**Who and why**
- A university research group wants a self-propelled lettuce thinning robot for its own field experiments. It straddles one bed, finds the seedlings by camera and kills the surplus with liquid fertilizer.
- The equipment aboard will be rearranged between trials.

**What it must do**
- Thin two seed lines at 0.45 m/s, wetting a band at least 90 mm wide on each.
- Start and end each shot within 15 mm of its aim along the row.
- Carry 8 litres (10 kg) of ammonium nitrate solution.
- Run for one hour on a charge.
- Let a researcher watch the picture and edit the software at the cart.

**Field**
- Furrows are 1,016 mm apart, centre to centre. Bed tops stand 150 mm above the furrow floor and are 700 mm wide.
- Seed lines are 300 mm apart, on some farms 330 mm. Plants are 25 to 50 mm tall.
- Clods up to 160 mm high on the seed lines must not bend anything or spoil the aim.
- Dry weather, daylight and dusk; dust, wet soil, fertilizer drips.
- Climb 5 % on firm, moist soil. Hold on 10 % with the power off.

**Limits**
- For the trailer: 2.1 m long, 1.5 m wide, 1.3 m high, 120 kg without liquid.
- A stop control within reach of anyone walking beside it ends driving and spraying. Nothing restarts without a separate reset.

**Cost, volume and supply**
- Two carts a year, with at most US$7,000 of parts and outside work in each.
- The maker is a prototype workshop with machining, sheet-metal, welding, woodworking and printing equipment. Outside firms supply castings, mouldings, coatings, grinding, circuit boards and catalogue parts.

---

**What the field asks of the cart**

I size the drive for 130 kg: the 120 kg limit plus the liquid. With rolling resistance taken as 0.10, a 5 % climb needs 1,275 N × 0.15 = 191 N.

Two more cases size the structure:

- **Knock:** a wheel meets a clod or furrow wall with 250 N at the tread, about nine tenths of one wheel's share of the loaded cart's 111 kg. At a caster's bearings, 0.70 m up, that is 175 N m.
- **Snag:** 50 N sideways on a spray head.

**Straddling the bed**

| Choice | Taken | Rejected, and why |
|---|---|---|
| Steering | two driven wheels, two casters | four steered wheels: extra actuators and linkages |
| Wheels | 26 inch bicycle, 660 mm | 400 mm barrow wheels: with the same legs, the feet would hang 73 mm below the bed top |
| Motors | on the deck, chain to the wheel | in line with the axle, outside the legs: 2 × (610 + 204) = 1,628 mm wide, over the limit |
| Frame | aluminium T-slot, 14 m, about 11 kg | welded 25 × 2 mm steel tube: about 20 kg, and every change needs drilling or welding |
| Spray heads | sprung, on folding arms | rigid: a clod bends them |

The track is 1,023 mm. Each drive wheel hangs between two legs whose feet are 207 mm above the furrow, 57 mm above bed-top height. The casters swivel under the frame, so the rails' underside is at 690 mm, 30 mm over the tyres.

A 45° brace runs from each leg to its long rail. It holds the leg fore and aft, and shortens the rail's span to the caster from 1,117 to 668 mm. For the same central load, sag falls to about a fifth.

The deck is pegboard with holes every 25.4 mm, so most equipment moves without new drilling; the drives, the controller and the stop buttons have holes of their own.

**Pulling through soft soil**

Each gearmotor gives 8 N m at 100 rpm, 18 N m at peak. An 11-tooth pinion and 55-tooth sprocket give 5 to 1. At 95 % efficiency the wheel gets 38 N m, or 115 N at the tread: 230 N for the pair against 191 N needed. Top speed is 20 rpm, 0.69 m/s.

At peak, the pinion's 22.5 mm pitch radius gives 800 N of chain pull. The jack shaft's bearings are 218 mm apart, with the chain 46 mm from the inner one. Bending is 29 N m, or 88 MPa in the 15 mm seat before the keyway's effect. At the rated 8 N m it is 39 MPa, or some 80 MPa with the keyway, against an endurance limit of about 240 MPa for stainless 303. The coupling is rated for 25 N m peak.

Cost settles the mount: laser-cut plywood cheeks carry turned aluminium bearing cups, instead of a milled housing. One bore in an aluminium adapter takes both the motor's pilot and the next cup, so the wood does not set their alignment. Slots in the base tension the chain.

Stock hubs, rims and chain serve the same budget.

**Casters that take a knock**

Two 7204 angular contact bearings stand back to back, 6 mm apart. I estimate 175 N m at half their static rating. The hollow 20 mm kingpin sees 229 MPa, or about 460 MPa with a notch factor of 2 at its shoulder, hence alloy steel: quenched and tempered, it yields at 650 MPa.

The fork's rails stand on steel bushes 105 mm apart. Each leg takes half the moment: 87.5 / 0.105 = 830 N a bush. The screws clamp metal, never plywood.

A lifted caster wheel would hang on its skewer alone. Two hooked safety washers, as on bicycle forks, catch in the drop-outs and hold it if the skewer works loose.

**Hitting one seedling and not its neighbour**

The nozzles follow the camera by 305 mm, which leaves 0.68 s at working speed. A free caster does not slip under drive, so the near one carries the distance encoder: 4,096 counts over 2,073 mm, or 0.5 mm each. The valve's 1.5 mm stroke at 200 mm/s takes 7.5 ms, or 3.4 mm of travel.

A 40° fan from 140 mm wets 2 × 140 × tan 20° = 102 mm.

The shields pass 134 mm over the bed. Each head hinges 130 mm above its shield's mouth. A torsion spring of 15 N mm a degree, preloaded 35°, holds 0.53 N m, so the head yields at 4 N. At 60° the spring gives about 11 N square to the head, and the head's own weight brings that to about 13 N. The shield's lowest corner has then risen 48 mm, so 182 mm passes. A snag puts 50 × 0.226 = 11.3 N m on the 4 mm valve bracket at its lower screw: 127 MPa in the 33 mm beside the hole, under the 193 MPa at which 5052-H32 yields.

The arms slide across for the seed lines and fold up for travel.

**Materials and processes for two carts a year**

No piece justifies a mould or die.

| Pieces | Material | Process and what it asks |
|---|---|---|
| Rails, legs, braces, arms | 6063-T6 T-slot | saw, drill, counterbore, tap; square cuts, braces mitred at 45° |
| Tee, corner plates, gussets | 6061-T6, 5 mm | laser; flat, M6 clearance holes |
| Axle plates, drop-outs | S235, 5 mm | laser, zinc |
| Crowns, caster plates | S355, 5 mm | laser; crowns welded, then reamed in line |
| Kingpins | 42CrMo4 | turn, grind |
| Jack shafts, arbors | stainless 303 | turn; shaft journals ground |
| Pinions, fork bushes | C45 | turn; pinion teeth milled |
| Housings, cups, adapters | 6061-T6 | turn; critical bores in one chucking |
| Sprockets | 7075-T6 | laser, relieve teeth |
| Mounts, wheel discs, fork cheeks | plywood | laser, varnish |
| Deck | MDF pegboard | rout, paint |
| Hood, brackets, straps, driver roof | 5052-H32 | laser; bend radius equals thickness where bent |
| Caps, spray shields | ASA | print |
| Manifold | stainless 316 | saw, drill, tap |

**Power, stopping and liquid**

One 55 Ah battery runs drives and pump. The other runs the computer and monitor through an inverter, so motor current cannot reset the computer. Desktop parts are cheap and easy to swap; they cost about 13 kg with the monitor. Filter mats cover the vents in the computer's front and rear walls.

The motor driver's board would lie open to drips, but its heat sink needs air. So it stands under an aluminium roof 90 mm above the deck, open at the sides.

A stop button stands near each long edge, since one on the near side alone would be out of reach from the far side. They are wired in series: either opens the contactor and lets the spring brakes engage. A separate button resets it. The brakes hold 0.5 × 30 × 5 = 75 N m a wheel, 455 N in all.

The pump feeds a manifold at 2.8 bar, and surplus returns to the tank. Hoses and leads loop at the arm pivots. The encoder's lead passes through the kingpin to a slip ring.

**Building and servicing it**

Frame and legs first, then drive wheels, casters and deck. Drives and chains follow, then switchgear and monitor, camera, sprayer, computer and batteries. Wheels drop out downward once the skewer is removed, and on a caster its two hooked washers; a drive wheel's chain must be opened first. Cross dowels let the motor cheeks come off.

**Check against the brief**

The model that follows does not yet have the chain guards, controller box, lead ducts, corner bars and further stop buttons called for below. No cart leaves the workshop without them.

| Target | Verdict |
|---|---|
| Furrows, bed height | met: 4 mm off centre a side, 57 mm clearance |
| Seed lines to 330 mm | met: stops at 360 mm |
| 90 mm band | met on the soil: 102 mm at the set height; 66 mm across the top of a 50 mm plant |
| 0.45 m/s | met: 0.69 m/s available |
| Shot within 15 mm | to be tested; valve and encoder use about 4 mm |
| 160 mm clods | 182 mm by geometry; return to aim to be tested |
| 8 litres | met: holds 8.2 litres, of which about 0.8 litre stays below the outlet |
| One hour | to be tested: half of 55 Ah gives 1.4 h at the computer's 20 A. Climbing 5 % all the way, the drives take 20 × 191 / 230 = 17 A, and pump, brakes, valves and lights 8 A: 27.5 / 25 = 1.1 h. With the drives at rated load throughout, it would be just under 1 h |
| Picture and software at the cart | met: monitor and keyboard |
| Daylight and dusk | to be tested; the hood shades the lens, lamps serve at dusk |
| Dust, wet soil, drips | missed: the controller and the leads lie open. The bearings are sealed, the motor driver has a roof, and the computer's vents have filter mats; whether it stays cool behind them is to be tested |
| 5 % climb | to be tested; 230 N against 191 N |
| Hold on 10 % | brakes met: 455 N against 127 N. Grip to be tested: with about half the load on the drive wheels, the tyres need a friction of 127 / 640 = 0.2 |
| Size | met: 1,875 × 1,288 × 1,144 mm, casters trailing |
| 120 kg | to be weighed; estimate 101 kg, plus guards, box, ducts, bars and stop buttons |
| Stop and reset | separate reset met; stop missed from the cart's ends: each button is within 90 mm of its long edge, but 64 + 975 = 1,039 mm ahead of the rear tyres' end, beyond an arm's reach of about 0.7 m. Further buttons near the corners, in the same series circuit, must be added |
| Rearranging equipment | met: pegboard and slots |
| US$7,000 | not costed; bicycle parts, T-slot and plywood serve it, but all parts and outside work must be priced before release |

Weak spots that must change, each a need still missed: the chains have no guard, and each needs a fixed one over pinion, run and sprocket. Its shape is to be worked out: it must clear the tyre, let the wheel drop out, and follow the drive when the chain is tensioned. The controller and leads lie open; a closed box for the first and covered ducts for the leads must keep drips off them. The box's cable entries and the leads' new ways are to be worked out. In tight turns the casters sweep 125 + 330 − 98 = 357 mm outside the frame; bars round the rear corners must keep people out of that sweep, and fold in for the trailer. Their hinges, catches and strength are to be worked out. The stop buttons are out of reach from the cart's ends; further ones near the corners must bring one within reach all along both sides. Their places are to be worked out.

design.py (build123d, millimetres) builds the pieces and their assembly, and ends with product, the parts list, where each made piece names the folder of its shop programs. Its other words: bodies: what moves as one, the first standing still; joins: how the copies of a body hold; joints: a tree, each at 0 in the pose drawn; stops: copies that meet at the end of a range; couples: gears, screws, belts and cables; rolls: how it runs on the floor; springs: their two ends; cables: drawn only; order: each copy with the way it comes from, and how far; show: about six seconds of the product at work; along: threaded on before the wire is fixed; carries: the load of its use; yearly: how many are made in a year; spec: the ratings, loads, sizes and flows of such a product; drives: what moves each axis; tools: tool points with their payload. Part 1 of 5:

FILE: design.py
"""Field lettuce thinning robot: a cart on four bicycle wheels that straddles one bed.

Two chain-driven wheels at +x steer it, two casters follow. A camera under the deck finds the
seedlings, and two valves behind it squirt fertilizer on those that are to go. The valves
hang in sprung heads on drop arms, which are drawn swung up for travel and are let down to work.
"""
import math
from functools import cache

from build123d import *


# ---- Screw holes
M3_CLEAR, M4_CLEAR, M5_CLEAR, M6_CLEAR, M6_CLOSE = 3.4, 4.5, 5.5, 6.6, 6.4
PLATE = 5  # all joining plates, aluminium and steel
PLY = 12  # laser-cut plywood
LEAD_IN = 0.5  # chamfer on seats, bores and shaft ends
PRESS = 0.008  # under a ring that turns against its load (k5); shoulders and spacers hold each ring both ways
SNUG, SLIP = 0.01, 0.03  # play of a ground shaft in a ring that stands; play in a reamed hub
PILOT = 0.05  # play of a turned spigot in a reamed or milled seat
FLOAT = 1  # play in laser-cut plywood, so that the cheeks line up on the shaft before their screws are drawn

# ---- T-slot rail, 10 series (1 x 1 inch)
RAIL, RAIL_CORNER, RAIL_BORE = 25.4, 1.5, 5
SLOT, SLOT_LIP, SLOT_ROOM, SLOT_WEB, RAIL_CORE = 6.5, 2.2, 14.4, 1.6, 9
RAIL_TAP = 22  # depth of the M6 thread in a rail's end
NUT_LONG, NUT_WIDE, NUT_THICK, NUT_BALL = 16, 11, 4, 4  # slot nut
SLOT_DEEP, HEAD_ROOM = (RAIL - RAIL_CORE) / 2, 11  # a joint's screw is sunk so deep, and bears on the rail's core

# ---- Wheel: 26 x 2.0 inch, ISO 559 rim, 36 spokes crossed three times
WHEEL_R, TYRE_WIDE, TYRE_WALL, KNOB_HIGH, KNOBS = 330, 50, 2.5, 3.5, 54
BEAD_R, RIM_R, RIM_INNER_R, RIM_WIDE, RIM_WALL, VALVE_HOLE = 279.5, 286, 266, 28, 2, 8.5
SPOKES, CROSSES, SPOKE_D, SPOKE_BEND, SPOKE_HOLE, SPOKE_CIRCLE = 36, 3, 2, 1.8, 2.6, 58
NIPPLE_D, NIPPLE_LONG, NIPPLE_HEAD = 4, 12, 6
HUB_SPAN, HUB_LONG, HUB_BARREL, HUB_NOSE = 135, 110, 28, 34  # 135 mm rear hub
CASTER_HUB_SPAN, CASTER_HUB_LONG = 100, 88  # 100 mm front hub
FLANGE_D, FLANGE_T, FLANGE_AT = 66, 3, 32
DISC_SEAT, CASTER_DISC_SEAT, DISC_SEAT_D, DISC_SEAT_T, DISC_CIRCLE, DISC_SCREWS = 52, 39.5, 52, 8, 44, 6  # ISO six-bolt disc seat
FREEWHEEL_THREAD, FREEWHEEL_PITCH, FREEWHEEL_SEAT, FREEWHEEL_COLLAR = 35, 1, 43, 40  # M35 x 1 freewheel thread
AXLE_D, CASTER_AXLE_D, AXLE_PLAY = 10, 9, 0.2  # hollow quick-release axles, M10 x 1 rear and M9 x 1 front, and their play in the slots
AXLE_STUB, CONE_D, CONE_IN = 4.5, 16, 8  # how far an axle goes into its slot, and its cones into the hub
SKEWER_D, SKEWER_HEAD, SKEWER_HEAD_HIGH = 5, 18, 10
REFLECTOR_R, GUARD_D = 225, 140

# ---- Frame, 48 inches square
FRAME, RAIL_TOP = 1219.2, 715
RAIL_Z, RAIL_LOW = RAIL_TOP - RAIL / 2, RAIL_TOP - RAIL
END_X = OUTER_Y = (FRAME - RAIL) / 2
INNER_Y = OUTER_Y - RAIL - HUB_SPAN - 2 * PLATE
WHEEL_Y = (OUTER_Y + INNER_Y) / 2
CAMERA_X, SPRAY_X, TANK_RAIL_X = 200, -140, -345  # the three cross rails
CORNER_INNER_HOLES, CORNER_CROSS_HOLES = [(0, 0), (2 * RAIL, 0)], [(0, -RAIL), (0, -2 * RAIL)]  # a plate under each of their ends keeps them from turning
SHORT_RAIL, CROSS_RAIL = FRAME - 2 * RAIL, 2 * INNER_Y - RAIL
LEG = 482.6
AXLE_X = 570
BRACE_ANGLE, BRACE_RISE = 45, 436  # of its centre line, from the leg up to the rail
BRACE = BRACE_RISE / math.sin(math.radians(BRACE_ANGLE))
BRACE_X, BRACE_Z = END_X - RAIL / 2 - BRACE_RISE, RAIL_LOW - BRACE_RISE  # its top's x, its foot's z
TEE_HOLES = [(-RAIL, 0), (0, 0), (RAIL, 0), (0, -RAIL), (0, -2 * RAIL)]
GUSSET_RAIL_HOLES = [(18, RAIL / 2), (18 + 2 * RAIL, RAIL / 2)]  # from the brace's top
GUSSET_BRACE_HOLES = [(32, -32), (68, -68)]
GUSSET_OUTLINE = [(-8, 24), (92, 24), (92, -75), (75, -92), (-8, -9)]
AXLE_LEG_HOLES = [(END_X - AXLE_X, 35), (END_X - AXLE_X, -40)]  # from the axle
AXLE_BRACE_HOLE = (-25, BRACE_Z + END_X - RAIL / 2 - AXLE_X + 25 - WHEEL_R)
AXLE_PLATE_OUTLINE = [(39, 47), (14, 47), (-20, 22), (-40, -38), (-26, -52), (-10, -52), (0, -22), (10, -52), (39, -52)]  # with a funnel for the axle
PLATE_CORNER = 3

# ---- Chain drive: 1/2 x 1/8 inch bicycle chain, 5 to 1
CHAIN_PITCH, ROLLER_D, CHAIN_INSIDE, LINK_T, LINK_HIGH = 12.7, 7.75, 3.4, 1, 8.6
PINION_TEETH, SPROCKET_TEETH, TOOTH_T, TOOTH_SEAT, TOOTH_HIGH = 11, 55, 3, 4, 4
SEAT_ANGLE, FLANK_FACTOR = 136, 0.125  # ISO 606 tooth gap: a seat spans this angle less 90 / teeth; a flank's radius is this x roller x (teeth + 2)
RELIEF, RELIEF_LONG = 0.75, 3.5  # each side of a tooth falls away to its tip, and leads the chain on (ISO 606)
DISC_D, DISC_T, DISC_BORE, DISC_EYE, DISC_BOLT_CIRCLE = 204, 6, HUB_NOSE + 0.3, 58, 160
CHAIN_Y = WHEEL_Y - DISC_SEAT - TOOTH_T / 2
DECK_T = 6
DECK_TOP = RAIL_TOP + DECK_T
SHAFT_X, SHAFT_Z = 411, 770
BASE_LONG, BASE_IN, BASE_OUT, BASE_TOP = 184, 328, 644, DECK_TOP + PLY
MOTOR_CHEEK_Y, MID_CHEEK_Y, OUT_CHEEK_Y = 340, 404, 626  # inboard faces
CHEEK_FOOT, CHEEK_R, TAB_LONG = 172, 49, 40
DOWEL_D, DOWEL_AT, DOWEL_UP, DOWEL_HOLE_DEEP, SINK_D = 10, 33, 12, 21, 11.2  # cross dowels hold the cheeks, so that they come off
BASE_SCREW_AT, BASE_SLOT, CLAMP_WASHER_D = 68, (20, 6.2), 20  # the slots take up 7 mm between the shafts, more than a half link needs
SHOE, SHOE_GLUE, DECK_BUSH_D = (34, 14), 0.2, 14  # the base's screws clamp washer, shoe, bush and rail, and no wood
CHAIN_SLOT = (136, 22)
SHAFT_BEARING = (12, 24, 6, 15.8)  # 6901
CUP_D, CUP_LONG, CUP_FLANGE_D, CUP_FLANGE_T, CUP_LIP_D, CUP_CIRCLE, CUP_SEAT = 32, 16, 58, 4, 21, 46, 11
CUP_SPIGOT, CUP_PILOT, CUP_SCREW_HOLE = CUP_D - PILOT, 2.5, 4
SHAFT_D, PINION_BORE, JOURNAL_D = 18, 15, 12
SHAFT_IN, SHAFT_OUT, SHAFT_STEP = 382, 642, 6  # its ends; the step before the outer bearing
COUPLING_KEY, PINION_KEY, KEY_LONG = (4, 2.5, 1.8), (5, 3, 2.3), 14  # DIN 6885: width, depth in the shaft and in the hub
SHOULDER_IN = MID_CHEEK_Y + PLY + CUP_FLANGE_T - CUP_SEAT + SHAFT_BEARING[2]
SHOULDER_OUT = OUT_CHEEK_Y - CUP_FLANGE_T + CUP_SEAT - SHAFT_BEARING[2]
PINION_HUB_D, PINION_LONG, PINION_SCREW_AT = 32, 18, 11
PINION_Y = CHAIN_Y - TOOTH_T / 2
COUPLING_D, COUPLING_HUB, COUPLING_JAWS = 30, 17, 12
MOTOR_D, GEARBOX_D, GEARBOX_LONG, MOTOR_LONG, MOTOR_END = 62, 60, 62, 98, 18
BRAKE_D, BRAKE_LONG = 54, 26
MOTOR_Y = MOTOR_CHEEK_Y - 1  # its face stands clear of the wood, on the adapter's foot
MOTOR_PILOT, MOTOR_CIRCLE, MOTOR_SHAFT = CUP_D - SLIP, 46, SHAFT_IN - COUPLING_JAWS - MOTOR_Y  # 32 h8
ADAPTER_D, ADAPTER_FOOT_D, ADAPTER_FLANGE_D, ADAPTER_CIRCLE, ADAPTER_WINDOW = 36, 54, 72, 65, 10

# ---- Casters
KINGPIN_X, TRAIL, RAKE, FORK_AHEAD = -520, 125, 20, 24  # the legs stand so far ahead of the axle
CASTER_YAW = {-1: -4, 1: -15}
BUSH_D, BUSH_PILOT, BUSH_RELIEF = 16, 9, 0.5  # the fork's screws clamp the leg's core, bush and crown, and neither plywood nor the rail's lips
FORK_BELOW, FORK_ABOVE, FORK_SCREWS = 75, 360, (235, 340)  # along the leg, from the axle; a knock of 175 N m puts 830 N on each bush
FORK_INSIDE = CASTER_HUB_SPAN / 2 + PLATE  # the y of a leg's inner face
DROP_OUT_TOP, DROP_OUT_BACK, DROP_OUT_LIP, DROP_OUT_SCREWS = 62, 18, 22, (45, -55)
CROWN_TOP, CROWN_WIDE, CROWN_LONG = 670, 2 * (FORK_INSIDE - PLY), 80
CROWN_WAIST, CROWN_FOOT, FORK_CHEEK_FOOT = 278, 220, 214  # along the leg
KINGPIN_BEARING = (20, 47, 14, 29)  # 7204, back to back: they carry 175 N m of a knock at half their static rating
KINGPIN_JOURNAL = KINGPIN_BEARING[0] - SNUG
KINGPIN_GAP = 6  # between the two bearings
KINGPIN_FLANGE_D, KINGPIN_FLANGE_T, KINGPIN_CIRCLE, KINGPIN_PILOT = 62, 8, 46, 4
KINGPIN_SHOULDER, KINGPIN_THREAD, KINGPIN_THREAD_LONG, KINGPIN_BORE = 26, 16, 13, 8
STACK = 2 * KINGPIN_BEARING[2] + KINGPIN_GAP
HOUSING_D, HOUSING_LIP, HOUSING_LIP_D, HOUSING_FLANGE_D, HOUSING_FLANGE_T, HOUSING_CIRCLE = 62, 3, 41, 90, 10, 76
CASTER_PLATE_LONG, CASTER_SCREW_AT = 100, 36
CAP_HIGH, CAP_WALL, CAP_CIRCLE = 15.6, 4.6, 55
SLIP_RING_D, SLIP_RING_FLANGE, SLIP_RING_CIRCLE, SLIP_RING_HIGH = 12.5, 24, 18, 9
PICKUP_SCREWS, MAGNET_RING_D = [(-8, 38), (4, 38)], 80
LEAD_HOLE = 5  # for the encoder's lead, in the kingpin's flange
HOOKED_WASHER, HOOK_AT, HOOK_WIDE = (18, CASTER_AXLE_D + 0.5, 1.5), 17, 3.5  # it hooks into the drop-out so far above the axle

# ---- Deck: pegboard, 1/4 inch holes at 1 inch
PEG_D, PEG_PITCH, PEG_ROWS = 6.35, 25.4, 48
DECK_WINDOW = (368, 556, 444, 488)  # x and y of the chain's way
DECK_NOTCH = (508, 406.4)  # the far drive corner is cut away
DECK_CORNER = 4


def peg(k):
    """The k-th row of the pegboard's holes from its middle."""
    return (k + 0.5) * PEG_PITCH


DECK_SIDE_SCREWS = (peg(-23), peg(10))
DECK_END_SCREWS = {1: peg(4), -1: peg(14)}

# ---- Gear on the deck: sizes x, y, z, and where the middle of each stands
BATTERY, BATTERY_LID, BATTERY_HANDLE, BATTERY_POSTS = (248, 172, 205), 25, 30, (96, 58)
HANDLE_AT, HANDLE_WIDE, HANDLE_FOOT, LID_RIBS = -20, 24, 60, (-66, -50, 34, 50, 66)  # the handle's straps run down both ends
POST_WIDE, POST_HIGH = 24, 12
BATTERIES = [(peg(-7), -18 * PEG_PITCH), (peg(-7), 19 * PEG_PITCH)]
CORD_D = 6
CASE, CASE_AT, CASE_T, CASE_BEND, CASE_FEET = (430, 395, 195), (-265, 147.5), 1, 1, 4
CASE_LIP, CASE_LIP_LONG, CASE_PLAY = 20, 340, 0.2
BEZEL_WINDOW, BEZEL_WINDOW_AT = (365, 171), -20
FAN_AT, SUPPLY_AT, DISK_AT, MAINS_INLET = (-80, 100), (128, 45), (128, -95), 42  # inside the case
BOARD_SIZE, BOARD_LEFT, BOARD_BACK = 243.84, -202, 2.11  # micro ATX; its rear edge lies so far inside the case's outer face
BOARD_HOLES = [(34.29, 10.16), (80.01, 10.16), (237.49, 33.02), (13.97, 165.1), (34.29, 165.1), (80.01, 165.1), (237.49, 165.1), (80.01, 237.49),
    (237.49, 237.49)]  # micro ATX, from the left and the rear edge
PORTS, PORTS_FROM, PORTS_LOW = (158.75, 44.45), 87.53, 5.76  # ATX port shield, from the board's left edge and the case's underside
SUPPLY_HOLES, DISK_HOLES, FAN_HOLES = [(-69, -27), (-69, 37), (69, 37), (45, -37)], (47.6, 22.2), (52.5, 52.5)  # ATX supply, 3.5 inch disk, 120 mm fan
UNC6, UNC6_PITCH = 3.5, 0.794  # 6-32 UNC
FILTER = (96, 96, 4)  # it covers a field of vents, and fits between the fan's screws
SHADE_AT, SHADE_D, SHADE_HIGH, BAG_HIGH = (peg(-11), 160), 18 * PEG_PITCH - CORD_D, 12, 24
GAMEPAD_AT, CASE_CORD_X, CASE_CORD_Y = (-405, 240), (peg(-20), peg(-2)), (peg(5), peg(12))
MONITOR, MONITOR_AT, MONITOR_LOW = (22, 410, 345), (peg(7), peg(17)), 78  # 19 inch
STOP_AT, FAR_STOP_AT, STOP_HOLE = (peg(2), peg(-21)), (peg(2), peg(21)), 22.3  # 22 mm panel buttons, one for each side
CONTROLLER, CONTROLLER_HOLES, CONTROLLER_AT, PCB_T, PCB_SPACER = (100, 76), (42, 30), (125, -INNER_Y), 1.6, 6
CONTROLLER_PLUGS = {"supply": (-28, 31), "near valve": (-15, 31), "far valve": (-2, 31), "near light": (11, 31), "far light": (24, 31), "wheel encoder": (-26, -31),
    "near encoder": (-9, -31), "far encoder": (8, -31), "driver": (25, -31), "level": (40, -16), "USB": (-49, -6)}
FOOT_T = 4  # of the bought units that are screwed to the pegboard
BREAKER_AT, CONTACTOR_AT, FUSES_AT = (peg(2), peg(-13)), (peg(6), peg(-10)), (peg(6), -4 * PEG_PITCH)
DRIVER_AT, RATCHET_AT = (peg(18), peg(2)), (522, 195)
ROOF, ROOF_PILLAR = (124, 172, 2), (10, 5, 90)  # over the motor driver and its leads, with open sides for the heat sink's air
INVERTER_AT, KEYBOARD_AT, RESET_AT = (peg(-16), peg(19)), (-554, 175), (peg(6), peg(-14))
EARTH_AT, FRAME_EARTH_X = (175, 15), peg(-17)  # studs in the computer's floor and on the far rail
TIE_WIDE, TIE_T, TIE_SPAN = 3.5, 1, 20.2  # cable ties, through two of the deck's holes
GROMMET_HOLE = 20
DECK_GROMMETS = [(PEG_PITCH, -9 * PEG_PITCH), (3 * PEG_PITCH, -2 * PEG_PITCH), (3 * PEG_PITCH, 2 * PEG_PITCH)]
WEBBING = (38, 1.5)

# ---- Camera head, under the deck
HOOD_LONG, HOOD_TOP, HOOD_WING, HOOD_SLOPE, HOOD_SKIRT, HOOD_T, HOOD_BEND = 180, 150, 116, 30, 70, 2, 2
HOOD_LIP, HOOD_LIP_WIDE, HOOD_SCREW_AT, FLAP_SCREW_AT, FLAP_SCREW_DOWN, FLAP_T, FLAP_HIGH = 26, 120, 50, 45, 17, 2, 145
LIGHT, LIGHT_HOLES, STANDOFF, STANDOFF_D = (140, 70), (64, 29), 8, 4.2
LIGHT_PLUG = (0, LIGHT[1] / 2)  # its mouth looks up the wing
CAMERA, CAMERA_SCREW_AT, HOOD_GROMMET_X = (50, 40, 36), 19, -50

# ---- Sprayer, under the deck
SEED_LINES, WIDEST_LINES = 300, 360  # as set, and at the arm brackets' stops
TANK, TANK_X, TANK_WALL, TANK_NECK, TANK_NECK_AT = (420, 180, 120), -490, 3, 56, -170  # its filler stands behind the frame, clear of the electrics
STRAP_WIDE, STRAP_T, STRAP_Y = 20, 3, 108
PUMP_AT, PUMP_HOLES, PUMP_DROP = (peg(-3), peg(10)), (PEG_PITCH, PEG_PITCH), 50
MANIFOLD, MANIFOLD_BORE_AT, MANIFOLD_SCREW_AT, MANIFOLD_PORT_AT = (50, 110, 18), 20, 25, 40
G18, G18_PITCH, G18_CORE, G18_DEEP = 9.73, 0.907, 8.8, 9  # G1/8 pipe thread
VALVE, VALVE_SCREW_AT, VALVE_LIFT = (26, 36, 30), 12, 1.5
HOSES, HOSE_ON, CLAMP_WIDE = {"Suction": (14, 10), "Pressure": (10, 8)}, 14, 6  # a hose's outside and its barb's; how far it goes on

# ---- Drop arms. Let down, the tips stand 140 mm over a 150 mm bed, and their 40 degree fans wet a band of 102 mm
CAMERA_LEAD, ARM_Z, ARM_SWING = 305, 660, 90  # the nozzles follow the camera by this lead; the pivots' height
ARM_X = CAMERA_X - CAMERA_LEAD
ARM_ABOVE, ARM_BELOW, KNOB_AT, ARM_TIE, HINGE_DOWN, VALVE_DOWN, NOZZLE_LONG = 15, 198, 45, 66, 246, 342, 28  # along the arm, from its pivot
QUADRANT_R, QUADRANT_FRONT, ARM_FLANGE, ARM_FLANGE_SCREWS = 62, 17, 38, (4, 28)  # the flange and its screws lie inboard of the arm's middle
PIVOT_D, PIVOT_PLAY = 14, 0.2
BRACKET_T, BRACKET_WIDE, BRACKET_TOP, BRACKET_SCREWS, BRACKET_END_R = 4, 40, 110, (122, 150), 30  # it slides 40 mm either way, to suit the bed
SHIELD_GAP, SHIELD_BLOCK, SHIELD_SCREW_AT, SHIELD_BELOW, SHIELD_WALL = 2, 14, 14.5, 6, 2  # its mouth lies so far below the tip, and outside the fan

# ---- Spray heads. A head gives way forward or back at 4 N on its shield, rides over the obstacle with 13 N at most, and springs back to its aim
HEAD_SWING, HEAD_HALF, HEAD_GAP = 60, 27, 0.5  # it runs on a nylon washer, so far from the valve bracket
HEAD_FACE = RAIL / 2 + BRACKET_T + HEAD_GAP  # outboard of the arm's middle
NOZZLE_OUT = HEAD_FACE - VALVE[0] / 2
ARM_Y = SEED_LINES / 2 - NOZZLE_OUT
HEAD_PIN, FIXED_PIN_AT, MOVING_PIN_AT, PIN_SLOT = (8, 25), 22, 38, 8.4  # the spring's legs grip both pins; these lie so far below the hinge
WIRE_D, COIL_D, COILS, COIL_PITCH, PRELOAD = 2.5, 22, 6, 2.7, 35  # 15 N mm a degree: 0.53 N m at rest, twice what the head's weight asks when it is swung up
SPRING_LEG, SPRING_CROSS, SPRING_BEND = 44, 60, 5  # its legs cross at this angle to their line, so that spreading them winds the coil tighter: it is wound short by its preload
ARBOR_JOURNAL, ARBOR_D, ARBOR_LONG, ARBOR_FLANGE_D, ARBOR_FLANGE_T = 12, 17, 20, 24, 2


# ======== Shapes that several pieces share
LOW = (Align.CENTER, Align.CENTER, Align.MIN)
HIGH = (Align.CENTER, Align.CENTER, Align.MAX)


def polar(r, angle):
    return (r * math.cos(math.radians(angle)), r * math.sin(math.radians(angle)))


def circle_of(d, count, first=0):
    return [polar(d / 2, first + 360 * k / count) for k in range(count)]


def corners(x, y):
    return [(x, y), (-x, y), (-x, -y), (x, -y)]


def half_section(points):
    """The section of a round piece about z, from (diameter, z) pairs."""
    with BuildSketch(Plane.XZ) as section:
        Polygon(*[(d / 2, z) for d, z in points], align=None)
    return section.sketch


def rounded_outline(points, radius):
    with BuildSketch() as outline:
        with BuildLine():
            Polyline(*points, close=True)
        make_face()
        fillet(outline.vertices(), radius)
    return outline.sketch


def rail_points():
    """The corners of the T-slot section, once round."""
    face, lip, core = RAIL / 2, RAIL / 2 - SLOT_LIP, RAIL_CORE / 2
    half = [(SLOT / 2, face), (SLOT / 2, lip), (SLOT_ROOM / 2, lip), (SLOT_ROOM / 2, SLOT_ROOM / 2 + SLOT_WEB), (core - SLOT_WEB, core)]
    side, points = [(face, face), *half, *[(-u, v) for u, v in reversed(half)]], []
    for _ in range(4):
        points += side
        side = [(-v, u) for u, v in side]
    return points


@cache
def rail_section():
    with BuildSketch() as section:
        Polygon(*rail_points(), align=None)
        fillet([v for v in section.vertices() if min(abs(v.X), abs(v.Y)) > RAIL / 2 - 0.1], RAIL_CORNER)
        Circle(RAIL_BORE / 2, mode=Mode.SUBTRACT)
    return section.sketch


def rail(length, holes=(), tapped=False, sunk=(), sides=(1,)):
    """A length of rail along z, with cross holes along y as (z, diameter), counterbored from those sides at each z of sunk, and M6 in both ends if tapped."""
    with BuildPart() as piece:
        extrude(rail_section(), length)
        for z, d in holes:
            with Locations((0, 0, z)):
                Cylinder(d / 2, RAIL, rotation=(90, 0, 0), mode=Mode.SUBTRACT)
        for z in sunk:
            with Locations(*[(0, side * RAIL / 2, z) for side in sides]):
                Cylinder(HEAD_ROOM / 2, 2 * SLOT_DEEP, rotation=(90, 0, 0), mode=Mode.SUBTRACT)
        if tapped:
            with Locations((0, 0, 0), (0, 0, length - RAIL_TAP)):
                Cylinder(3, RAIL_TAP, align=LOW, mode=Mode.SUBTRACT)
    return piece.part


def sleeve(outside, bore, length):
    with BuildPart() as piece:
        Cylinder(outside / 2, length, align=LOW)
        Hole(bore / 2)
    return piece.part


def joining_plate(outline, holes, more=()):
    with BuildPart() as piece:
        extrude(rounded_outline(outline, PLATE_CORNER), PLATE, dir=(0, 0, 1))
        with Locations(*holes):
            Hole(M6_CLEAR / 2)
        for point, d in more:
            with Locations(point):
                Hole(d / 2)
    return piece.part


def drop_out(axle_d, outline, holes, more=()):
    """A plate whose slot runs down from the axle into the outline's funnel. The cart's weight seats the axle."""
    with BuildPart() as piece:
        add(joining_plate(outline, holes, more))
        with BuildSketch():
            SlotCenterPoint((0, -FORK_BELOW / 2), (0, 0), axle_d + AXLE_PLAY)
        extrude(amount=PLATE, mode=Mode.SUBTRACT)
    return piece.part


# ======== Standard parts
BUTTON_HEADS = {3: (5.7, 1.65), UNC6: (6.6, 1.9), 4: (7.6, 2.2), 5: (9.5, 2.75), 6: (10.5, 3.3)}  # ISO 7380
SINKS = {4: 9, 5: SINK_D}  # ISO 10642
NUTS = {3: (5.5, 2.4), 4: (7, 3.2), 5: (8, 4.7), 6: (10, 5.2), 16: (24, 8)}  # ISO 4032; M16: thin
LOCK_NUTS = {3: 4, 4: 5, 5: 6.2, 6: 7}  # ISO 10511, over the nylon insert
WASHERS = {3: (7, 3.2, 0.5), 4: (9, 4.3, 0.8), 5: (10, 5.3, 1)}  # ISO 7089
WIDE_WASHER, TOOTHED_WASHER = (18, 6.4, 1.6), (11, 6.4, 0.7)  # ISO 7093 and DIN 6798, M6
KINGPIN_WASHER = (28, 17, 2.5)  # ISO 7092, M16: it covers the inner ring's face, and stays clear of the outer ring
HEAD_WASHER = (24, 13, HEAD_GAP)
SPACER = (DECK_BUSH_D, M6_CLOSE, DECK_T)
CAP_NUTS = {6: (13, 12, 9), 8: (16, 12, 9.5)}  # across flats, height, depth of thread


@cache
def make_screw(d, length):
    across, high = BUTTON_HEADS[d]
    with BuildPart() as screw:
        revolve(half_section([(0, -length), (d, -length), (d, 0), (across, 0), (across, 0.25 * high), (0.55 * across, high), (0, high)]), Axis.Z)
        with BuildSketch(Plane.XY.offset(high)):
            RegularPolygon(0.3 * d, 6, major_radius=False)
        extrude(amount=-0.6 * high, mode=Mode.SUBTRACT)
    return screw.part


@cache
def make_tapping_screw(d, length):
    with BuildPart() as screw:
        revolve(half_section([(0, -length), (0.2 * d, -length), (d, 0.8 * d - length), (d, 0), (1.9 * d, 0), (1.9 * d, 0.45 * d), (1.2 * d, 0.8 * d),
            (0, 0.8 * d)]), Axis.Z)
    return screw.part


@cache
def make_set_screw(d, length):
    with BuildPart() as screw:
        Cylinder(d / 2, length, align=HIGH)
        chamfer(screw.edges().sort_by(Axis.Z)[0], 0.12 * d)
    return screw.part


@cache
def make_nut(d):
    flats, high = NUTS[d]
    with BuildPart() as nut:
        with BuildSketch():
            RegularPolygon(flats / 2, 6, major_radius=False)
            Circle(d / 2, mode=Mode.SUBTRACT)
        extrude(amount=high)
    return nut.part


def make_lock_nut(d):
    with BuildPart() as nut:
        add(make_nut(d))
        Cylinder(0.45 * NUTS[d][0], LOCK_NUTS[d], align=LOW)
        Hole(d / 2)
    return nut.part


def make_cap_nut(d):
    """Sheathed in plastic, so that it covers a live stud and its lug's eye."""
    flats, high, deep = CAP_NUTS[d]
    with BuildPart() as nut:
        with BuildSketch():
            RegularPolygon(flats / 2, 6, major_radius=False)
        extrude(amount=high)
        chamfer(nut.edges().group_by(Axis.Z)[-1], 1.5)
        Cylinder(d / 2, deep, align=LOW, mode=Mode.SUBTRACT)
    return nut.part


def make_key(key):
    """Round-ended; it lies on z = 0, along x."""
    with BuildPart() as piece:
        with BuildSketch():
            SlotOverall(KEY_LONG, key[0])
        extrude(amount=key[0])
    return piece.part


def key_place(key, d, z):
    """On the floor of a keyseat that looks to +x, in a shaft of that diameter about z."""
    return Plane((d / 2 - key[1], 0, z), x_dir=(0, 0, 1), z_dir=(1, 0, 0))


def keyseat(key, d, z):
    with BuildSketch() as seat:
        SlotOverall(KEY_LONG, key[0])
    return key_place(key, d, z) * seat.sketch


def keyway(key, d):
    """The section of a keyway toward +x, in a hub for a shaft of that diameter."""
    with BuildSketch() as way:
        Rectangle(d / 2 + key[2], key[0], align=(Align.MIN, Align.CENTER))
    return way.sketch


def make_cap_screw(d, length):
    with BuildPart() as screw:
        revolve(half_section([(0, -length), (d, -length), (d, 0), (1.5 * d + 1, 0), (1.5 * d + 1, d), (0, d)]), Axis.Z)
        with BuildSketch(Plane.XY.offset(d)):
            RegularPolygon(0.4 * d, 6, major_radius=False)
        extrude(amount=-d / 2, mode=Mode.SUBTRACT)
    return screw.part


def make_sunk_screw(d, length):
    with BuildPart() as screw:
        revolve(half_section([(0, -length), (d, -length), (d, (d - SINKS[d]) / 2), (SINKS[d], 0), (0, 0)]), Axis.Z)
        with BuildSketch():
            RegularPolygon(0.3 * d, 6, major_radius=False)
        extrude(amount=-2, mode=Mode.SUBTRACT)
    return screw.part


def make_cross_dowel():
    """Its thread runs along z."""
    with BuildPart() as dowel:
        Cylinder(DOWEL_D / 2 - 0.1, PLY, rotation=(90, 0, 0))
        Hole(2.5)
    return dowel.part


def make_washer(outside, bore, thick):
    return sleeve(outside, bore, thick)


def make_inner_ring(bearing):
    bore, _, wide, shoulder = bearing
    return sleeve(shoulder, bore, wide)


def make_outer_ring(bearing):
    _, outside, wide, shoulder = bearing
    return sleeve(outside, shoulder + 0.6, wide)


def make_slot_nut():
    """M6; z = 0 bears on the slot's lips, x runs along the rail. Its sprung ball presses on the slot's floor, so that it stays where it is set."""
    with BuildPart() as nut:
        Box(NUT_LONG, NUT_WIDE, NUT_THICK, align=HIGH)
        chamfer(nut.edges().filter_by(Axis.X).group_by(Axis.Z)[0], 1.2)
        with Locations((NUT_LONG / 2 - 2.5, 0, SLOT_LIP - SLOT_DEEP + NUT_BALL / 2)):
            Cone(NUT_BALL / 4, NUT_BALL / 2, NUT_BALL / 2, align=HIGH)  # the ball
        Hole(3)
    return nut.part


# ======== Frame
CROSS_RAILS = (CAMERA_X, SPRAY_X, TANK_RAIL_X)
SIDE_RAIL_HOLES = [(FRAME / 2 + x, M6_CLOSE) for x in (-END_X, END_X)]
END_RAIL_HOLES = [(SHORT_RAIL / 2 + y, M6_CLOSE) for y in (-INNER_Y, INNER_Y)]
INNER_RAIL_HOLES = [(SHORT_RAIL / 2 + x, M6_CLOSE) for x in CROSS_RAILS]
SIDE_RAIL_SUNK, END_RAIL_SUNK, INNER_RAIL_SUNK = ([z for z, _ in holes] for holes in (SIDE_RAIL_HOLES[:1], END_RAIL_HOLES, INNER_RAIL_HOLES))
FORK_LEG_SUNK = [FORK_BELOW + s for s in FORK_SCREWS]
FORK_LEG_HOLES = [(z, M6_CLOSE) for z in FORK_LEG_SUNK]


def make_side_rail():
    return rail(FRAME, SIDE_RAIL_HOLES, sunk=SIDE_RAIL_SUNK)


def make_end_rail():
    return rail(SHORT_RAIL, END_RAIL_HOLES, tapped=True, sunk=END_RAIL_SUNK)


def make_inner_rail():
    return rail(SHORT_RAIL, INNER_RAIL_HOLES, tapped=True, sunk=INNER_RAIL_SUNK)


def make_cross_rail():
    return rail(CROSS_RAIL, tapped=True)


def make_leg():
    return rail(LEG)


def make_brace():
    """Mitred at both ends; its long side lies at -x."""
    with BuildPart() as brace:
        extrude(Plane.XY.offset(-RAIL) * rail_section(), BRACE + 2 * RAIL)
        split(bisect_by=Plane((0, 0, 0), z_dir=(-1, 0, 1)))
        split(bisect_by=Plane((0, 0, BRACE), z_dir=(-1, 0, -1)))
    return brace.part


def make_tee_plate():
    half = [(1.5 * RAIL, RAIL / 2), (1.5 * RAIL, -RAIL / 2), (RAIL / 2, -2.5 * RAIL)]
    return joining_plate([*half, *[(-x, y) for x, y in reversed(half)]], TEE_HOLES)


def make_corner_plate():
    """x along the inner rail, and -y along the cross rail."""
    edge, reach = RAIL / 2, 2.5 * RAIL
    return joining_plate([(-edge, edge), (-edge, -reach), (edge, -reach), (reach, -edge), (reach, edge)], CORNER_INNER_HOLES + CORNER_CROSS_HOLES)


def make_gusset():
    return joining_plate(GUSSET_OUTLINE, GUSSET_RAIL_HOLES + GUSSET_BRACE_HOLES)


def make_axle_plate():
    return drop_out(AXLE_D, AXLE_PLATE_OUTLINE, [*AXLE_LEG_HOLES, AXLE_BRACE_HOLE])


# ======== Wheels; their axis is z, with the disc seat at +z
BED_R = RIM_INNER_R + RIM_WALL  # the nipples' heads bear here
SPOKE_PITCH = 360 / SPOKES
SPOKE_LAG = 2 * CROSSES * SPOKE_PITCH  # from a spoke's hole in the rim to its hole in the hub
SPOKE_RUN = math.dist(polar(BED_R, 0), polar(SPOKE_CIRCLE / 2, SPOKE_LAG))


def spoke_holes(side):
    return circle_of(SPOKE_CIRCLE, SPOKES // 2, SPOKE_PITCH * (1 - side / 2))


def spoke_path(outer):
    """Where the elbow ends and where the nipple's head lies, from under the spoke's head: (toward the rim, through the flange)."""
    rise = FLANGE_T / 2 + (-FLANGE_AT if outer else FLANGE_AT)
    centre, tip = Vector(SPOKE_BEND, FLANGE_T + 0.1), Vector(SPOKE_RUN, rise)
    reach = tip - centre
    angle = math.degrees(math.atan2(reach.Y, reach.X) + math.acos(SPOKE_BEND / reach.length))
    return centre + Vector(polar(SPOKE_BEND, angle)), tip


@cache
def lacing():
    """For each spoke: whether it runs outside its flange, its plane, and its nipple's plane."""
    spokes = []
    for k in range(SPOKES):
        side, outer, angle = 1 - 2 * (k % 2), k % 4 < 2, (k + 0.5) * SPOKE_PITCH
        hole = Vector(polar(SPOKE_CIRCLE / 2, angle + (SPOKE_LAG if outer else -SPOKE_LAG)))
        through = Vector(0, 0, side if outer else -side)
        plane = Plane(hole + Vector(0, 0, side * FLANGE_AT) - through * FLANGE_T / 2, x_dir=Vector(polar(BED_R, angle)) - hole, z_dir=through)
        elbow, tip = (plane.from_local_coords((p.X, 0, p.Y)) for p in spoke_path(outer))
        spokes.append((outer, plane, Plane(tip, z_dir=tip - elbow)))
    return spokes


def make_spoke(outer):
    elbow, tip = ((p.X, p.Y) for p in spoke_path(outer))
    with BuildPart() as spoke:
        with BuildLine(Plane.XZ) as path:
            shank = Line((0, 0), (0, FLANGE_T + 0.1))
            TangentArc(shank @ 1, elbow, tangent=shank % 1)
            Line(elbow, tip)
        with BuildSketch():
            Circle(SPOKE_D / 2)
        sweep(path=path.line)
        Cylinder(1.9, 1.2, align=HIGH)
    return spoke.part


def make_nipple():
    with BuildPart() as nipple:
        revolve(half_section([(SPOKE_D, -NIPPLE_LONG), (NIPPLE_D, -NIPPLE_LONG), (NIPPLE_D, 0), (NIPPLE_HEAD, 0), (NIPPLE_HEAD, 1.5), (SPOKE_D, 1.5)]), Axis.Z)
    return nipple.part


def make_rim():
    wide, inside = RIM_WIDE / 2, RIM_WIDE / 2 - RIM_WALL
    half = [(RIM_INNER_R, 5), (BEAD_R - 6, wide), (RIM_R, wide), (RIM_R, inside), (BEAD_R, inside), (BEAD_R, inside - 3), (BED_R + 4, inside - 3), (BED_R + 0.6, 4.5)]
    with BuildPart() as rim:
        revolve(half_section([(2 * r, z) for r, z in half] + [(2 * r, -z) for r, z in reversed(half)]), Axis.Z)
        with Locations(*[seat.location for _, _, seat in lacing()]):
            Cylinder(NIPPLE_D / 2 + 0.1, 8, mode=Mode.SUBTRACT)
            Cylinder(NIPPLE_HEAD / 2 + 0.1, 3, align=LOW, mode=Mode.SUBTRACT)
        with Locations((BED_R, 0, 0)):
            Cylinder(VALVE_HOLE / 2, 10, rotation=(0, 90, 0), mode=Mode.SUBTRACT)
    return rim.part


CASING_R = TYRE_WIDE / 2 - 1  # of the tyre's section, under the knobs
CASING_AT = WHEEL_R - KNOB_HIGH - CASING_R


def make_tyre():
    bead, wall_r = RIM_WIDE / 2 - RIM_WALL, CASING_R - TYRE_WALL
    shoulder, inside = RIM_R + 0.3, RIM_R + 0.3 + TYRE_WALL
    wide, narrow = math.sqrt(CASING_R**2 - (CASING_AT - shoulder) ** 2), math.sqrt(wall_r**2 - (CASING_AT - inside) ** 2)
    with BuildPart() as tyre:
        with BuildSketch(Plane.XZ):
            with BuildLine():
                Spline((shoulder, wide), *[(CASING_AT + r, z) for r, z in (polar(CASING_R, a) for a in range(110, -111, -22))], (shoulder, -wide))
                ThreePointArc((inside, narrow), (CASING_AT + wall_r, 0), (inside, -narrow))
                for s in (1, -1):
                    Polyline((shoulder, s * wide), (shoulder, s * bead), (BEAD_R, s * bead), (BEAD_R, s * (bead - TYRE_WALL)), (inside, s * (bead - TYRE_WALL)),
                        (inside, s * narrow))
            make_face()
        revolve(axis=Axis.Z)
        rows = [(0, 0.25), (45, 0.75), (-45, 0.75)]  # lean from the crown, stagger
        knob = Box(KNOB_HIGH + 1.5, 16, 11, align=(Align.MAX, Align.CENTER, Align.CENTER), mode=Mode.PRIVATE)
        with Locations(*[Rot(Z=(k + stagger) * 360 / KNOBS) * Pos(CASING_AT) * Rot(Y=lean) * Pos(CASING_R + KNOB_HIGH) for k in range(KNOBS) for lean, stagger in rows]):
            add(knob, clean=False)
    return tyre.part


def make_rim_tape():
    half = [(BED_R + 2.3, 6.75), (BED_R + 3.15, 7.85)]
    with BuildPart() as tape:
        revolve(half_section([(2 * r, z) for r, z in half] + [(2 * r, -z) for r, z in reversed(half)]), Axis.Z)
        with Locations((BED_R, 0, 0)):
            Cylinder(VALVE_HOLE / 2, 10, rotation=(0, 90, 0), mode=Mode.SUBTRACT)
    return tape.part


def make_inner_tube():
    """With its Schrader valve."""
    with BuildPart() as tube:
        Torus(CASING_AT + 2.5, CASING_R - 5.1)
        with Locations((RIM_INNER_R - 22, 0, 0)):
            Cylinder(4, CASING_AT - CASING_R - RIM_INNER_R + 31, rotation=(0, 90, 0), align=LOW)
        Torus(CASING_AT + 2.5, CASING_R - 6.3, mode=Mode.SUBTRACT)
    return tube.part


def hub_shell(long, disc_seat, far_end):
    """The part that turns, with its outside beyond the flange at -z given."""
    end, inside, outside = long / 2, FLANGE_AT - FLANGE_T / 2, FLANGE_AT + FLANGE_T / 2
    bore = [(CONE_D + 0.1, end), (CONE_D + 0.1, end - CONE_IN - 0.05), (AXLE_D + 0.2, end - CONE_IN - 0.05)]
    with BuildPart() as hub:
        revolve(half_section([*far_end, (FLANGE_D, -outside), (FLANGE_D, -inside), (HUB_BARREL, -inside), (HUB_BARREL, inside), (FLANGE_D, inside), (FLANGE_D, outside),
            (HUB_NOSE, outside), (HUB_NOSE, end - 0.5), (HUB_NOSE - 1, end), *bore, *[(d, -z) for d, z in reversed(bore)]]), Axis.Z)
        with BuildSketch(Plane.XY.offset(disc_seat)):
            Circle(DISC_SEAT_D / 2)
            Circle(HUB_BARREL / 2, mode=Mode.SUBTRACT)
        extrude(amount=-DISC_SEAT_T)
        for side in (1, -1):
            with Locations(*[(x, y, side * FLANGE_AT) for x, y in spoke_holes(side)]):
                Cylinder(SPOKE_HOLE / 2, FLANGE_T, mode=Mode.SUBTRACT)
        with Locations(*[(x, y, disc_seat) for x, y in circle_of(DISC_CIRCLE, DISC_SCREWS)]):
            Cylinder(2.5, DISC_SEAT_T, align=HIGH, mode=Mode.SUBTRACT)
    return hub.part


def make_hub():
    return hub_shell(HUB_LONG, DISC_SEAT, [(FREEWHEEL_THREAD - 2, -HUB_LONG / 2), (FREEWHEEL_THREAD, 1 - HUB_LONG / 2), (FREEWHEEL_THREAD, -FREEWHEEL_SEAT),
        (FREEWHEEL_COLLAR, -FREEWHEEL_SEAT), (FREEWHEEL_COLLAR, -FLANGE_AT - FLANGE_T / 2)])


def make_caster_hub():
    return hub_shell(CASTER_HUB_LONG, CASTER_DISC_SEAT, [(HUB_BARREL, -CASTER_HUB_LONG / 2), (HUB_NOSE, -FLANGE_AT - FLANGE_T / 2)])


def axle(axle_d, span, long):
    """The part of a hub that stands; axle, cones and lock nuts are drawn as one"""
    half = [(axle_d, long / 2 - CONE_IN), (CONE_D, long / 2 - CONE_IN), (CONE_D, span / 2), (axle_d, span / 2), (axle_d, span / 2 + AXLE_STUB),
        (SKEWER_D + 0.3, span / 2 + AXLE_STUB)]
    with BuildPart() as piece:
        revolve(half_section(half + [(d, -z) for d, z in reversed(half)]), Axis.Z)
    return piece.part


def make_drive_axle():
    return axle(AXLE_D, HUB_SPAN, HUB_LONG)


def make_caster_axle():
    return axle(CASTER_AXLE_D, CASTER_HUB_SPAN, CASTER_HUB_LONG)


def skewer_long(span):
    return span + 2 * PLATE + SKEWER_HEAD_HIGH


def make_skewer(span):
    """z = 0 bears on the plate."""
    with BuildPart() as skewer:
        revolve(half_section([(0, -skewer_long(span)), (SKEWER_D, -skewer_long(span)), (SKEWER_D, 0), (SKEWER_HEAD, 0), (SKEWER_HEAD, 3), (12, SKEWER_HEAD_HIGH),
            (0, SKEWER_HEAD_HIGH)]), Axis.Z)
        with BuildSketch(Plane.XY.offset(SKEWER_HEAD_HIGH)):
            RegularPolygon(2.5, 6, major_radius=False)
        extrude(amount=-5, mode=Mode.SUBTRACT)
    return skewer.part


def make_axle_nut():
    with BuildPart() as nut:
        revolve(half_section([(SKEWER_D, 0), (SKEWER_HEAD, 0), (SKEWER_HEAD, 3), (12, SKEWER_HEAD_HIGH), (SKEWER_D, SKEWER_HEAD_HIGH)]), Axis.Z)
    return nut.part


def make_freewheel():
    """Five-speed cluster that stays on the wheel unused; z = 0 bears on the hub's collar."""
    with BuildPart() as freewheel:
        Cylinder(24, 21, align=LOW)
        for k, d in enumerate((96, 86, 76, 68, 60)):
            with BuildSketch(Plane.XY.offset(4.6 * k)):
                Polygon(*[polar(d / 2 - 4 * (n % 2), 180 * n / (d // 4)) for n in range(2 * (d // 4))], align=None)
            extrude(amount=2)
        Hole(FREEWHEEL_THREAD / 2)
    return freewheel.part


def make_spoke_guard():
    """Dished like the spokes; z = 0 lies behind the freewheel, which holds it against the flange."""
    flange = FLANGE_AT + FLANGE_T / 2 - FREEWHEEL_SEAT
    bore, neck = FREEWHEEL_COLLAR + 0.3, FREEWHEEL_COLLAR + 4
    with BuildPart() as guard:
        revolve(half_section([(bore, flange), (bore, 0), (FLANGE_D, 0), (GUARD_D, -7), (GUARD_D, -8.5), (FLANGE_D, -1.5), (neck, -1.5), (neck, flange)]), Axis.Z)
    return guard.part


def make_reflector():
    """Its clip grips a spoke that runs along y."""
    with BuildPart() as reflector:
        with BuildSketch(Plane.XY.offset(4)):
            with BuildLine():
                ThreePointArc((-62, 8), (0, 17), (62, 8))
                Line((62, 8), (62, -8))
                ThreePointArc((62, -8), (0, -17), (-62, -8))
                Line((-62, -8), (-62, 8))
            make_face()
        extrude(amount=7)
        with Locations((0, 0, -2)):
            Box(8, 12, 6, align=LOW)
        with Locations((0, 0, SPOKE_D / 2)):
            Box(SPOKE_D, 12, 4, align=HIGH, mode=Mode.SUBTRACT)
    return reflector.part


# ======== Chain drive
def pitch_radius(teeth):
    return CHAIN_PITCH / 2 / math.sin(math.pi / teeth)


def toothed(teeth):
    """A sprocket's outline with a roller's seat on +x; seats and flanks lie between the least and the largest tooth gap of ISO 606."""
    half, seating, flank = 180 / teeth, SEAT_ANGLE - 90 / teeth, FLANK_FACTOR * ROLLER_D * (teeth + 2)
    seat, way = Vector(polar(pitch_radius(teeth), -half)), Vector(polar(1, 180 - half - seating / 2))
    centre, top = seat + way * (TOOTH_SEAT + flank), seat.X + TOOTH_HIGH
    side = [seat + way * TOOTH_SEAT, Vector(top, centre.Y - math.sqrt(flank**2 - (top - centre.X) ** 2))]  # foot and tip, of a tooth on +x
    tooth = side + [Vector(p.X, -p.Y) for p in reversed(side)]
    with BuildSketch() as outline:
        with BuildLine():
            for k in range(teeth):
                foot, tip, back, heel = (p.rotate(Axis.Z, (2 * k + 1) * half) for p in tooth)
                RadiusArc(foot, tip, -flank)
                Line(tip, back)
                RadiusArc(back, heel, -flank)
                ThreePointArc(heel, polar(pitch_radius(teeth) - TOOTH_SEAT, (2 * k + 2) * half), foot.rotate(Axis.Z, 2 * half))
        make_face()
    return outline.sketch


def tooth_side(teeth):
    """The diameters where a tooth's side begins to fall away and where the blank ends, and how far it has fallen there."""
    tip = pitch_radius(teeth) * math.cos(math.pi / teeth) + TOOTH_HIGH
    return 2 * (tip - RELIEF_LONG), 2 * tip + 1, RELIEF * (1 + 0.5 / RELIEF_LONG)


def chain_wheel(teeth):
    full, blank, fall = tooth_side(teeth)
    with BuildPart() as wheel:
        extrude(toothed(teeth), TOOTH_T, dir=(0, 0, 1))
        revolve(half_section([(0, 0), (full, 0), (blank, fall), (blank, TOOTH_T - fall), (full, TOOTH_T), (0, TOOTH_T)]), Axis.Z, mode=Mode.INTERSECT)
    return wheel.part


DISC_BOLTS = circle_of(DISC_BOLT_CIRCLE, 4, 45)


def make_sprocket():
    with BuildPart() as sprocket:
        add(chain_wheel(SPROCKET_TEETH))
        Hole(DISC_BORE / 2)
        with Locations(*circle_of(DISC_CIRCLE, DISC_SCREWS)):
            Hole(M5_CLEAR / 2)
        with Locations(*DISC_BOLTS):
            Hole(M4_CLEAR / 2)
    return sprocket.part


def make_wheel_disc():
    """Plywood backing that keeps the thin sprocket flat. The hub's screws pass through its eye, and clamp metal only."""
    with BuildPart() as disc:
        Cylinder(DISC_D / 2, DISC_T, align=LOW)
        Hole(DISC_EYE / 2)
        with Locations(*DISC_BOLTS):
            Hole(M4_CLEAR / 2)
    return disc.part


def make_pinion():
    with BuildPart() as pinion:
        add(chain_wheel(PINION_TEETH))
        Cylinder(PINION_HUB_D / 2, PINION_LONG, align=LOW)
        Hole((PINION_BORE + SLIP) / 2)
        chamfer(pinion.edges().filter_by(GeomType.CIRCLE).filter_by(lambda e: math.hypot(e.arc_center.X, e.arc_center.Y) < 0.01).group_by(SortBy.RADIUS)[0], LEAD_IN)
        extrude(keyway(PINION_KEY, PINION_BORE), PINION_LONG, mode=Mode.SUBTRACT)
        with Locations((0, 0, PINION_SCREW_AT)):
            Cylinder(3, PINION_HUB_D, rotation=(0, 90, 0), align=LOW, mode=Mode.SUBTRACT)
    return pinion.part


@cache
def chain_path():
    """The rollers in the x-z plane from the wheel's axle, and the angles of a seated one on the sprocket and on the pinion."""
    shaft, big, small = Vector(SHAFT_X - AXLE_X, SHAFT_Z - WHEEL_R), pitch_radius(SPROCKET_TEETH), pitch_radius(PINION_TEETH)
    toward, spread = math.degrees(math.atan2(shaft.Y, shaft.X)), math.degrees(math.acos((big - small) / shaft.length))
    arcs = []
    for centre, r, teeth, middle, wrap in ((Vector(), big, SPROCKET_TEETH, toward + 180, 360 - 2 * spread), (shaft, small, PINION_TEETH, toward, 2 * spread)):
        links = round(wrap * teeth / 360)
        first = middle - links * 180 / teeth
        arcs.append(([centre + Vector(polar(r, first + k * 360 / teeth)) for k in range(links + 1)], first))
    rollers = []
    for (seated, _), (following, _) in zip(arcs, reversed(arcs)):
        run = following[0] - seated[-1]
        links = round(run.length / CHAIN_PITCH)
        rollers += seated + [seated[-1] + run * k / links for k in range(1, links)]
    return rollers, arcs[0][1], arcs[1][1]


def make_chain():
    rollers = chain_path()[0]
    links = list(zip(rollers, rollers[1:] + rollers[:1]))
    with BuildPart() as chain:
        with BuildSketch():
            with Locations(*rollers):
                Circle(ROLLER_D / 2)
        extrude(amount=CHAIN_INSIDE / 2, both=True)
        for layer in (0, 1):  # inner links, then outer links
            with BuildSketch() as plates:
                for a, b in links[layer::2]:
                    SlotCenterPoint((a + b) / 2, b, LINK_HIGH)
            for z in (CHAIN_INSIDE / 2 + layer * LINK_T, -CHAIN_INSIDE / 2 - (layer + 1) * LINK_T):
                extrude(Plane.XY.offset(z) * plates.sketch, LINK_T, dir=(0, 0, 1))
    return chain.part


BASE_MID = (BASE_IN + BASE_OUT) / 2
BASE_SCREWS = [(x, y) for y in (INNER_Y, OUTER_Y) for x in (-BASE_SCREW_AT, BASE_SCREW_AT)]
CHEEK_SCREWS = [(x, y + PLY / 2) for y in (MOTOR_CHEEK_Y, MID_CHEEK_Y, OUT_CHEEK_Y) for x in (-DOWEL_AT, DOWEL_AT)]
DOWELS = [(x, BASE_TOP - SHAFT_Z + DOWEL_UP) for x in (-DOWEL_AT, DOWEL_AT)]  # from the shaft


def make_mount_base():
    """x from the jack shaft, y from the cart's middle."""
    with BuildPart() as base:
        with BuildSketch():
            with Locations((0, BASE_MID)):
                RectangleRounded(BASE_LONG, BASE_OUT - BASE_IN, PLATE_CORNER)
            with Locations(*[(0, y + PLY / 2) for y in (MOTOR_CHEEK_Y, MID_CHEEK_Y, OUT_CHEEK_Y)]):
                Rectangle(TAB_LONG + FLOAT, PLY + FLOAT, mode=Mode.SUBTRACT)
            with Locations(*BASE_SCREWS):
                Rectangle(SHOE[0] + SHOE_GLUE, SHOE[1] + SHOE_GLUE, mode=Mode.SUBTRACT)
            with Locations((0, CHAIN_Y)):
                SlotOverall(*CHAIN_SLOT, mode=Mode.SUBTRACT)
        extrude(amount=PLY)
        with Locations(*[Location((x, y, 0), (180, 0, 0)) for x, y in CHEEK_SCREWS]):
            CounterSinkHole(M5_CLEAR / 2, SINK_D / 2, PLY, counter_sink_angle=90)
    return base.part


def make_slot_shoe():
    """Glued into the base. Its close slot guides the base square to the chain while that is tensioned."""
    with BuildPart() as shoe:
        with BuildSketch():
            Rectangle(*SHOE)
            SlotCenterToCenter(*BASE_SLOT, mode=Mode.SUBTRACT)
        extrude(amount=PLY)
    return shoe.part


def make_clamp_washer():
    """Bridges a shoe's slot."""
    return sleeve(CLAMP_WASHER_D, M6_CLEAR, PLATE)

def cheek_outline():
    """Round about the shaft, sloping to its foot, with a tab for the base."""
    drop = SHAFT_Z - BASE_TOP
    foot = Vector(CHEEK_FOOT / 2, -drop)
    touch = Vector(polar(CHEEK_R, math.degrees(math.atan2(foot.Y, foot.X) + math.acos(CHEEK_R / foot.length))))
    with BuildSketch() as outline:
        with BuildLine():
            Polyline((-touch.X, touch.Y), (-foot.X, foot.Y), foot, touch)
            ThreePointArc(touch, (0, CHEEK_R), (-touch.X, touch.Y))
        make_face()
        with Locations((0, -drop)):
            Rectangle(TAB_LONG, PLY - 0.5, align=(Align.CENTER, Align.MAX))
    return outline.sketch


CUP_SCREWS, MOTOR_SCREWS, ADAPTER_SCREWS = circle_of(CUP_CIRCLE, 3, 90), circle_of(MOTOR_CIRCLE, 4, 45), circle_of(ADAPTER_CIRCLE, 4)


def cheek_blank():
    with BuildPart() as cheek:
        extrude(cheek_outline(), PLY, dir=(0, 0, 1))
        with Locations(*DOWELS):
            Hole(DOWEL_D / 2)
            with Locations(Location((0, -DOWEL_UP, PLY / 2), (90, 0, 0))):
                Hole(M5_CLEAR / 2, DOWEL_HOLE_DEEP)
    return cheek.part


def make_bearing_cheek():
    with BuildPart() as cheek:
        add(cheek_blank())
        Hole(CUP_D / 2)
        with Locations(*CUP_SCREWS):
            Hole(CUP_PILOT / 2)
    return cheek.part


def make_motor_cheek():
    with BuildPart() as cheek:
        add(cheek_blank())
        Hole((ADAPTER_FOOT_D + FLOAT) / 2)
        with Locations(*ADAPTER_SCREWS):
            Hole(CUP_PILOT / 2)
    return cheek.part


def make_bearing_cup():
    """z = 0 lies on the cheek, and its spigot takes the chain's pull."""
    seat, floor = SHAFT_BEARING[1], CUP_FLANGE_T - CUP_SEAT
    with BuildPart() as cup:
        revolve(half_section([(CUP_LIP_D, -CUP_LONG), (CUP_SPIGOT - 1, -CUP_LONG), (CUP_SPIGOT, 0.5 - CUP_LONG), (CUP_SPIGOT, 0), (CUP_FLANGE_D, 0),
            (CUP_FLANGE_D, CUP_FLANGE_T), (seat + 1, CUP_FLANGE_T), (seat, CUP_FLANGE_T - 0.5), (seat, floor), (CUP_LIP_D, floor)]), Axis.Z)
        with Locations(*CUP_SCREWS):
            Hole(CUP_SCREW_HOLE / 2)
    return cup.part


SHAFT_LONG = SHAFT_OUT - SHAFT_IN
SHAFT_STEPS = [y - SHAFT_IN for y in (SHOULDER_IN, PINION_Y + PINION_LONG, SHOULDER_OUT - SHAFT_STEP, SHOULDER_OUT)]  # the pinion stands against the second
SHAFT_KEYS = [(COUPLING_KEY, JOURNAL_D, COUPLING_HUB / 2), (PINION_KEY, PINION_BORE, PINION_Y + PINION_LONG / 2 - SHAFT_IN)]
MOTOR_KEY = (COUPLING_KEY, JOURNAL_D, MOTOR_SHAFT - COUPLING_HUB / 2)


def make_jack_shaft():
    """From the motor's end; the keyseats look to +x."""
    (inner, pinion, step, outer), seat = SHAFT_STEPS, JOURNAL_D + PRESS
    with BuildPart() as shaft:
        revolve(half_section([(0, 0), (seat - 1, 0), (seat, 0.5), (seat, inner), (PINION_BORE, inner), (PINION_BORE, pinion), (SHAFT_D, pinion), (SHAFT_D, step),
            (PINION_BORE, step), (PINION_BORE, outer), (seat, outer), (seat, SHAFT_LONG - 0.5), (seat - 1, SHAFT_LONG), (0, SHAFT_LONG)]), Axis.Z)
        for key, d, z in SHAFT_KEYS:
            extrude(keyseat(key, d, z), key[0], mode=Mode.SUBTRACT)
    return shaft.part


COUPLING_END = COUPLING_JAWS / 2 + COUPLING_HUB
COUPLING_SCREWS = [s * (COUPLING_END - COUPLING_HUB / 2) for s in (-1, 1)]


def make_coupling():
    """About its middle; its spider takes up what the motor is out of line. Jaws and spider are drawn as one"""
    half = [(COUPLING_D - 1, COUPLING_JAWS / 2), (COUPLING_D, COUPLING_JAWS / 2), (COUPLING_D, COUPLING_END - LEAD_IN), (COUPLING_D - 2 * LEAD_IN, COUPLING_END),
        (JOURNAL_D + SLIP + 2 * LEAD_IN, COUPLING_END), (JOURNAL_D + SLIP, COUPLING_END - LEAD_IN)]
    with BuildPart() as coupling:
        revolve(half_section(half + [(d, -z) for d, z in reversed(half)]), Axis.Z)
        extrude(keyway(COUPLING_KEY, JOURNAL_D), COUPLING_END, both=True, mode=Mode.SUBTRACT)
        with Locations(*[(0, 0, z) for z in COUPLING_SCREWS]):
            Cylinder(2, COUPLING_D, rotation=(0, 90, 0), align=LOW, mode=Mode.SUBTRACT)
    return coupling.part


ADAPTER_FOOT, ADAPTER_LONG = MOTOR_CHEEK_Y + PLY - MOTOR_Y, MID_CHEEK_Y - LEAD_IN - MOTOR_Y
ADAPTER_SEAT, ADAPTER_WINDOW_AT = ADAPTER_FOOT + CUP_FLANGE_T, MOTOR_SHAFT - COUPLING_HUB / 2


def make_motor_adapter():
    """z = 0 bears the motor. One bore takes the motor's pilot and the bearing cup's spigot, and holds the two shafts in line within 0.05 mm.
    The motor's screws clamp metal only; the window reaches the coupling's screw, and drains the bore."""
    with BuildPart() as adapter:
        revolve(half_section([(CUP_D + 2 * LEAD_IN, 0), (ADAPTER_FOOT_D - 2 * LEAD_IN, 0), (ADAPTER_FOOT_D, LEAD_IN), (ADAPTER_FOOT_D, ADAPTER_FOOT),
            (ADAPTER_FLANGE_D, ADAPTER_FOOT), (ADAPTER_FLANGE_D, ADAPTER_SEAT), (ADAPTER_D, ADAPTER_SEAT), (ADAPTER_D, ADAPTER_LONG),
            (CUP_D + 2 * LEAD_IN, ADAPTER_LONG), (CUP_D, ADAPTER_LONG - LEAD_IN), (CUP_D, LEAD_IN)]), Axis.Z)
        with Locations(*MOTOR_SCREWS):
            Hole(M5_CLEAR / 2)
        with Locations(*ADAPTER_SCREWS):
            Hole(CUP_SCREW_HOLE / 2)
        with Locations((0, 0, ADAPTER_WINDOW_AT)):
            Cylinder(ADAPTER_WINDOW / 2, 2 * ADAPTER_D, rotation=(90, 0, 0), mode=Mode.SUBTRACT)
    return adapter.part


MOTOR_BACK = GEARBOX_LONG + MOTOR_LONG + BRAKE_LONG + MOTOR_END
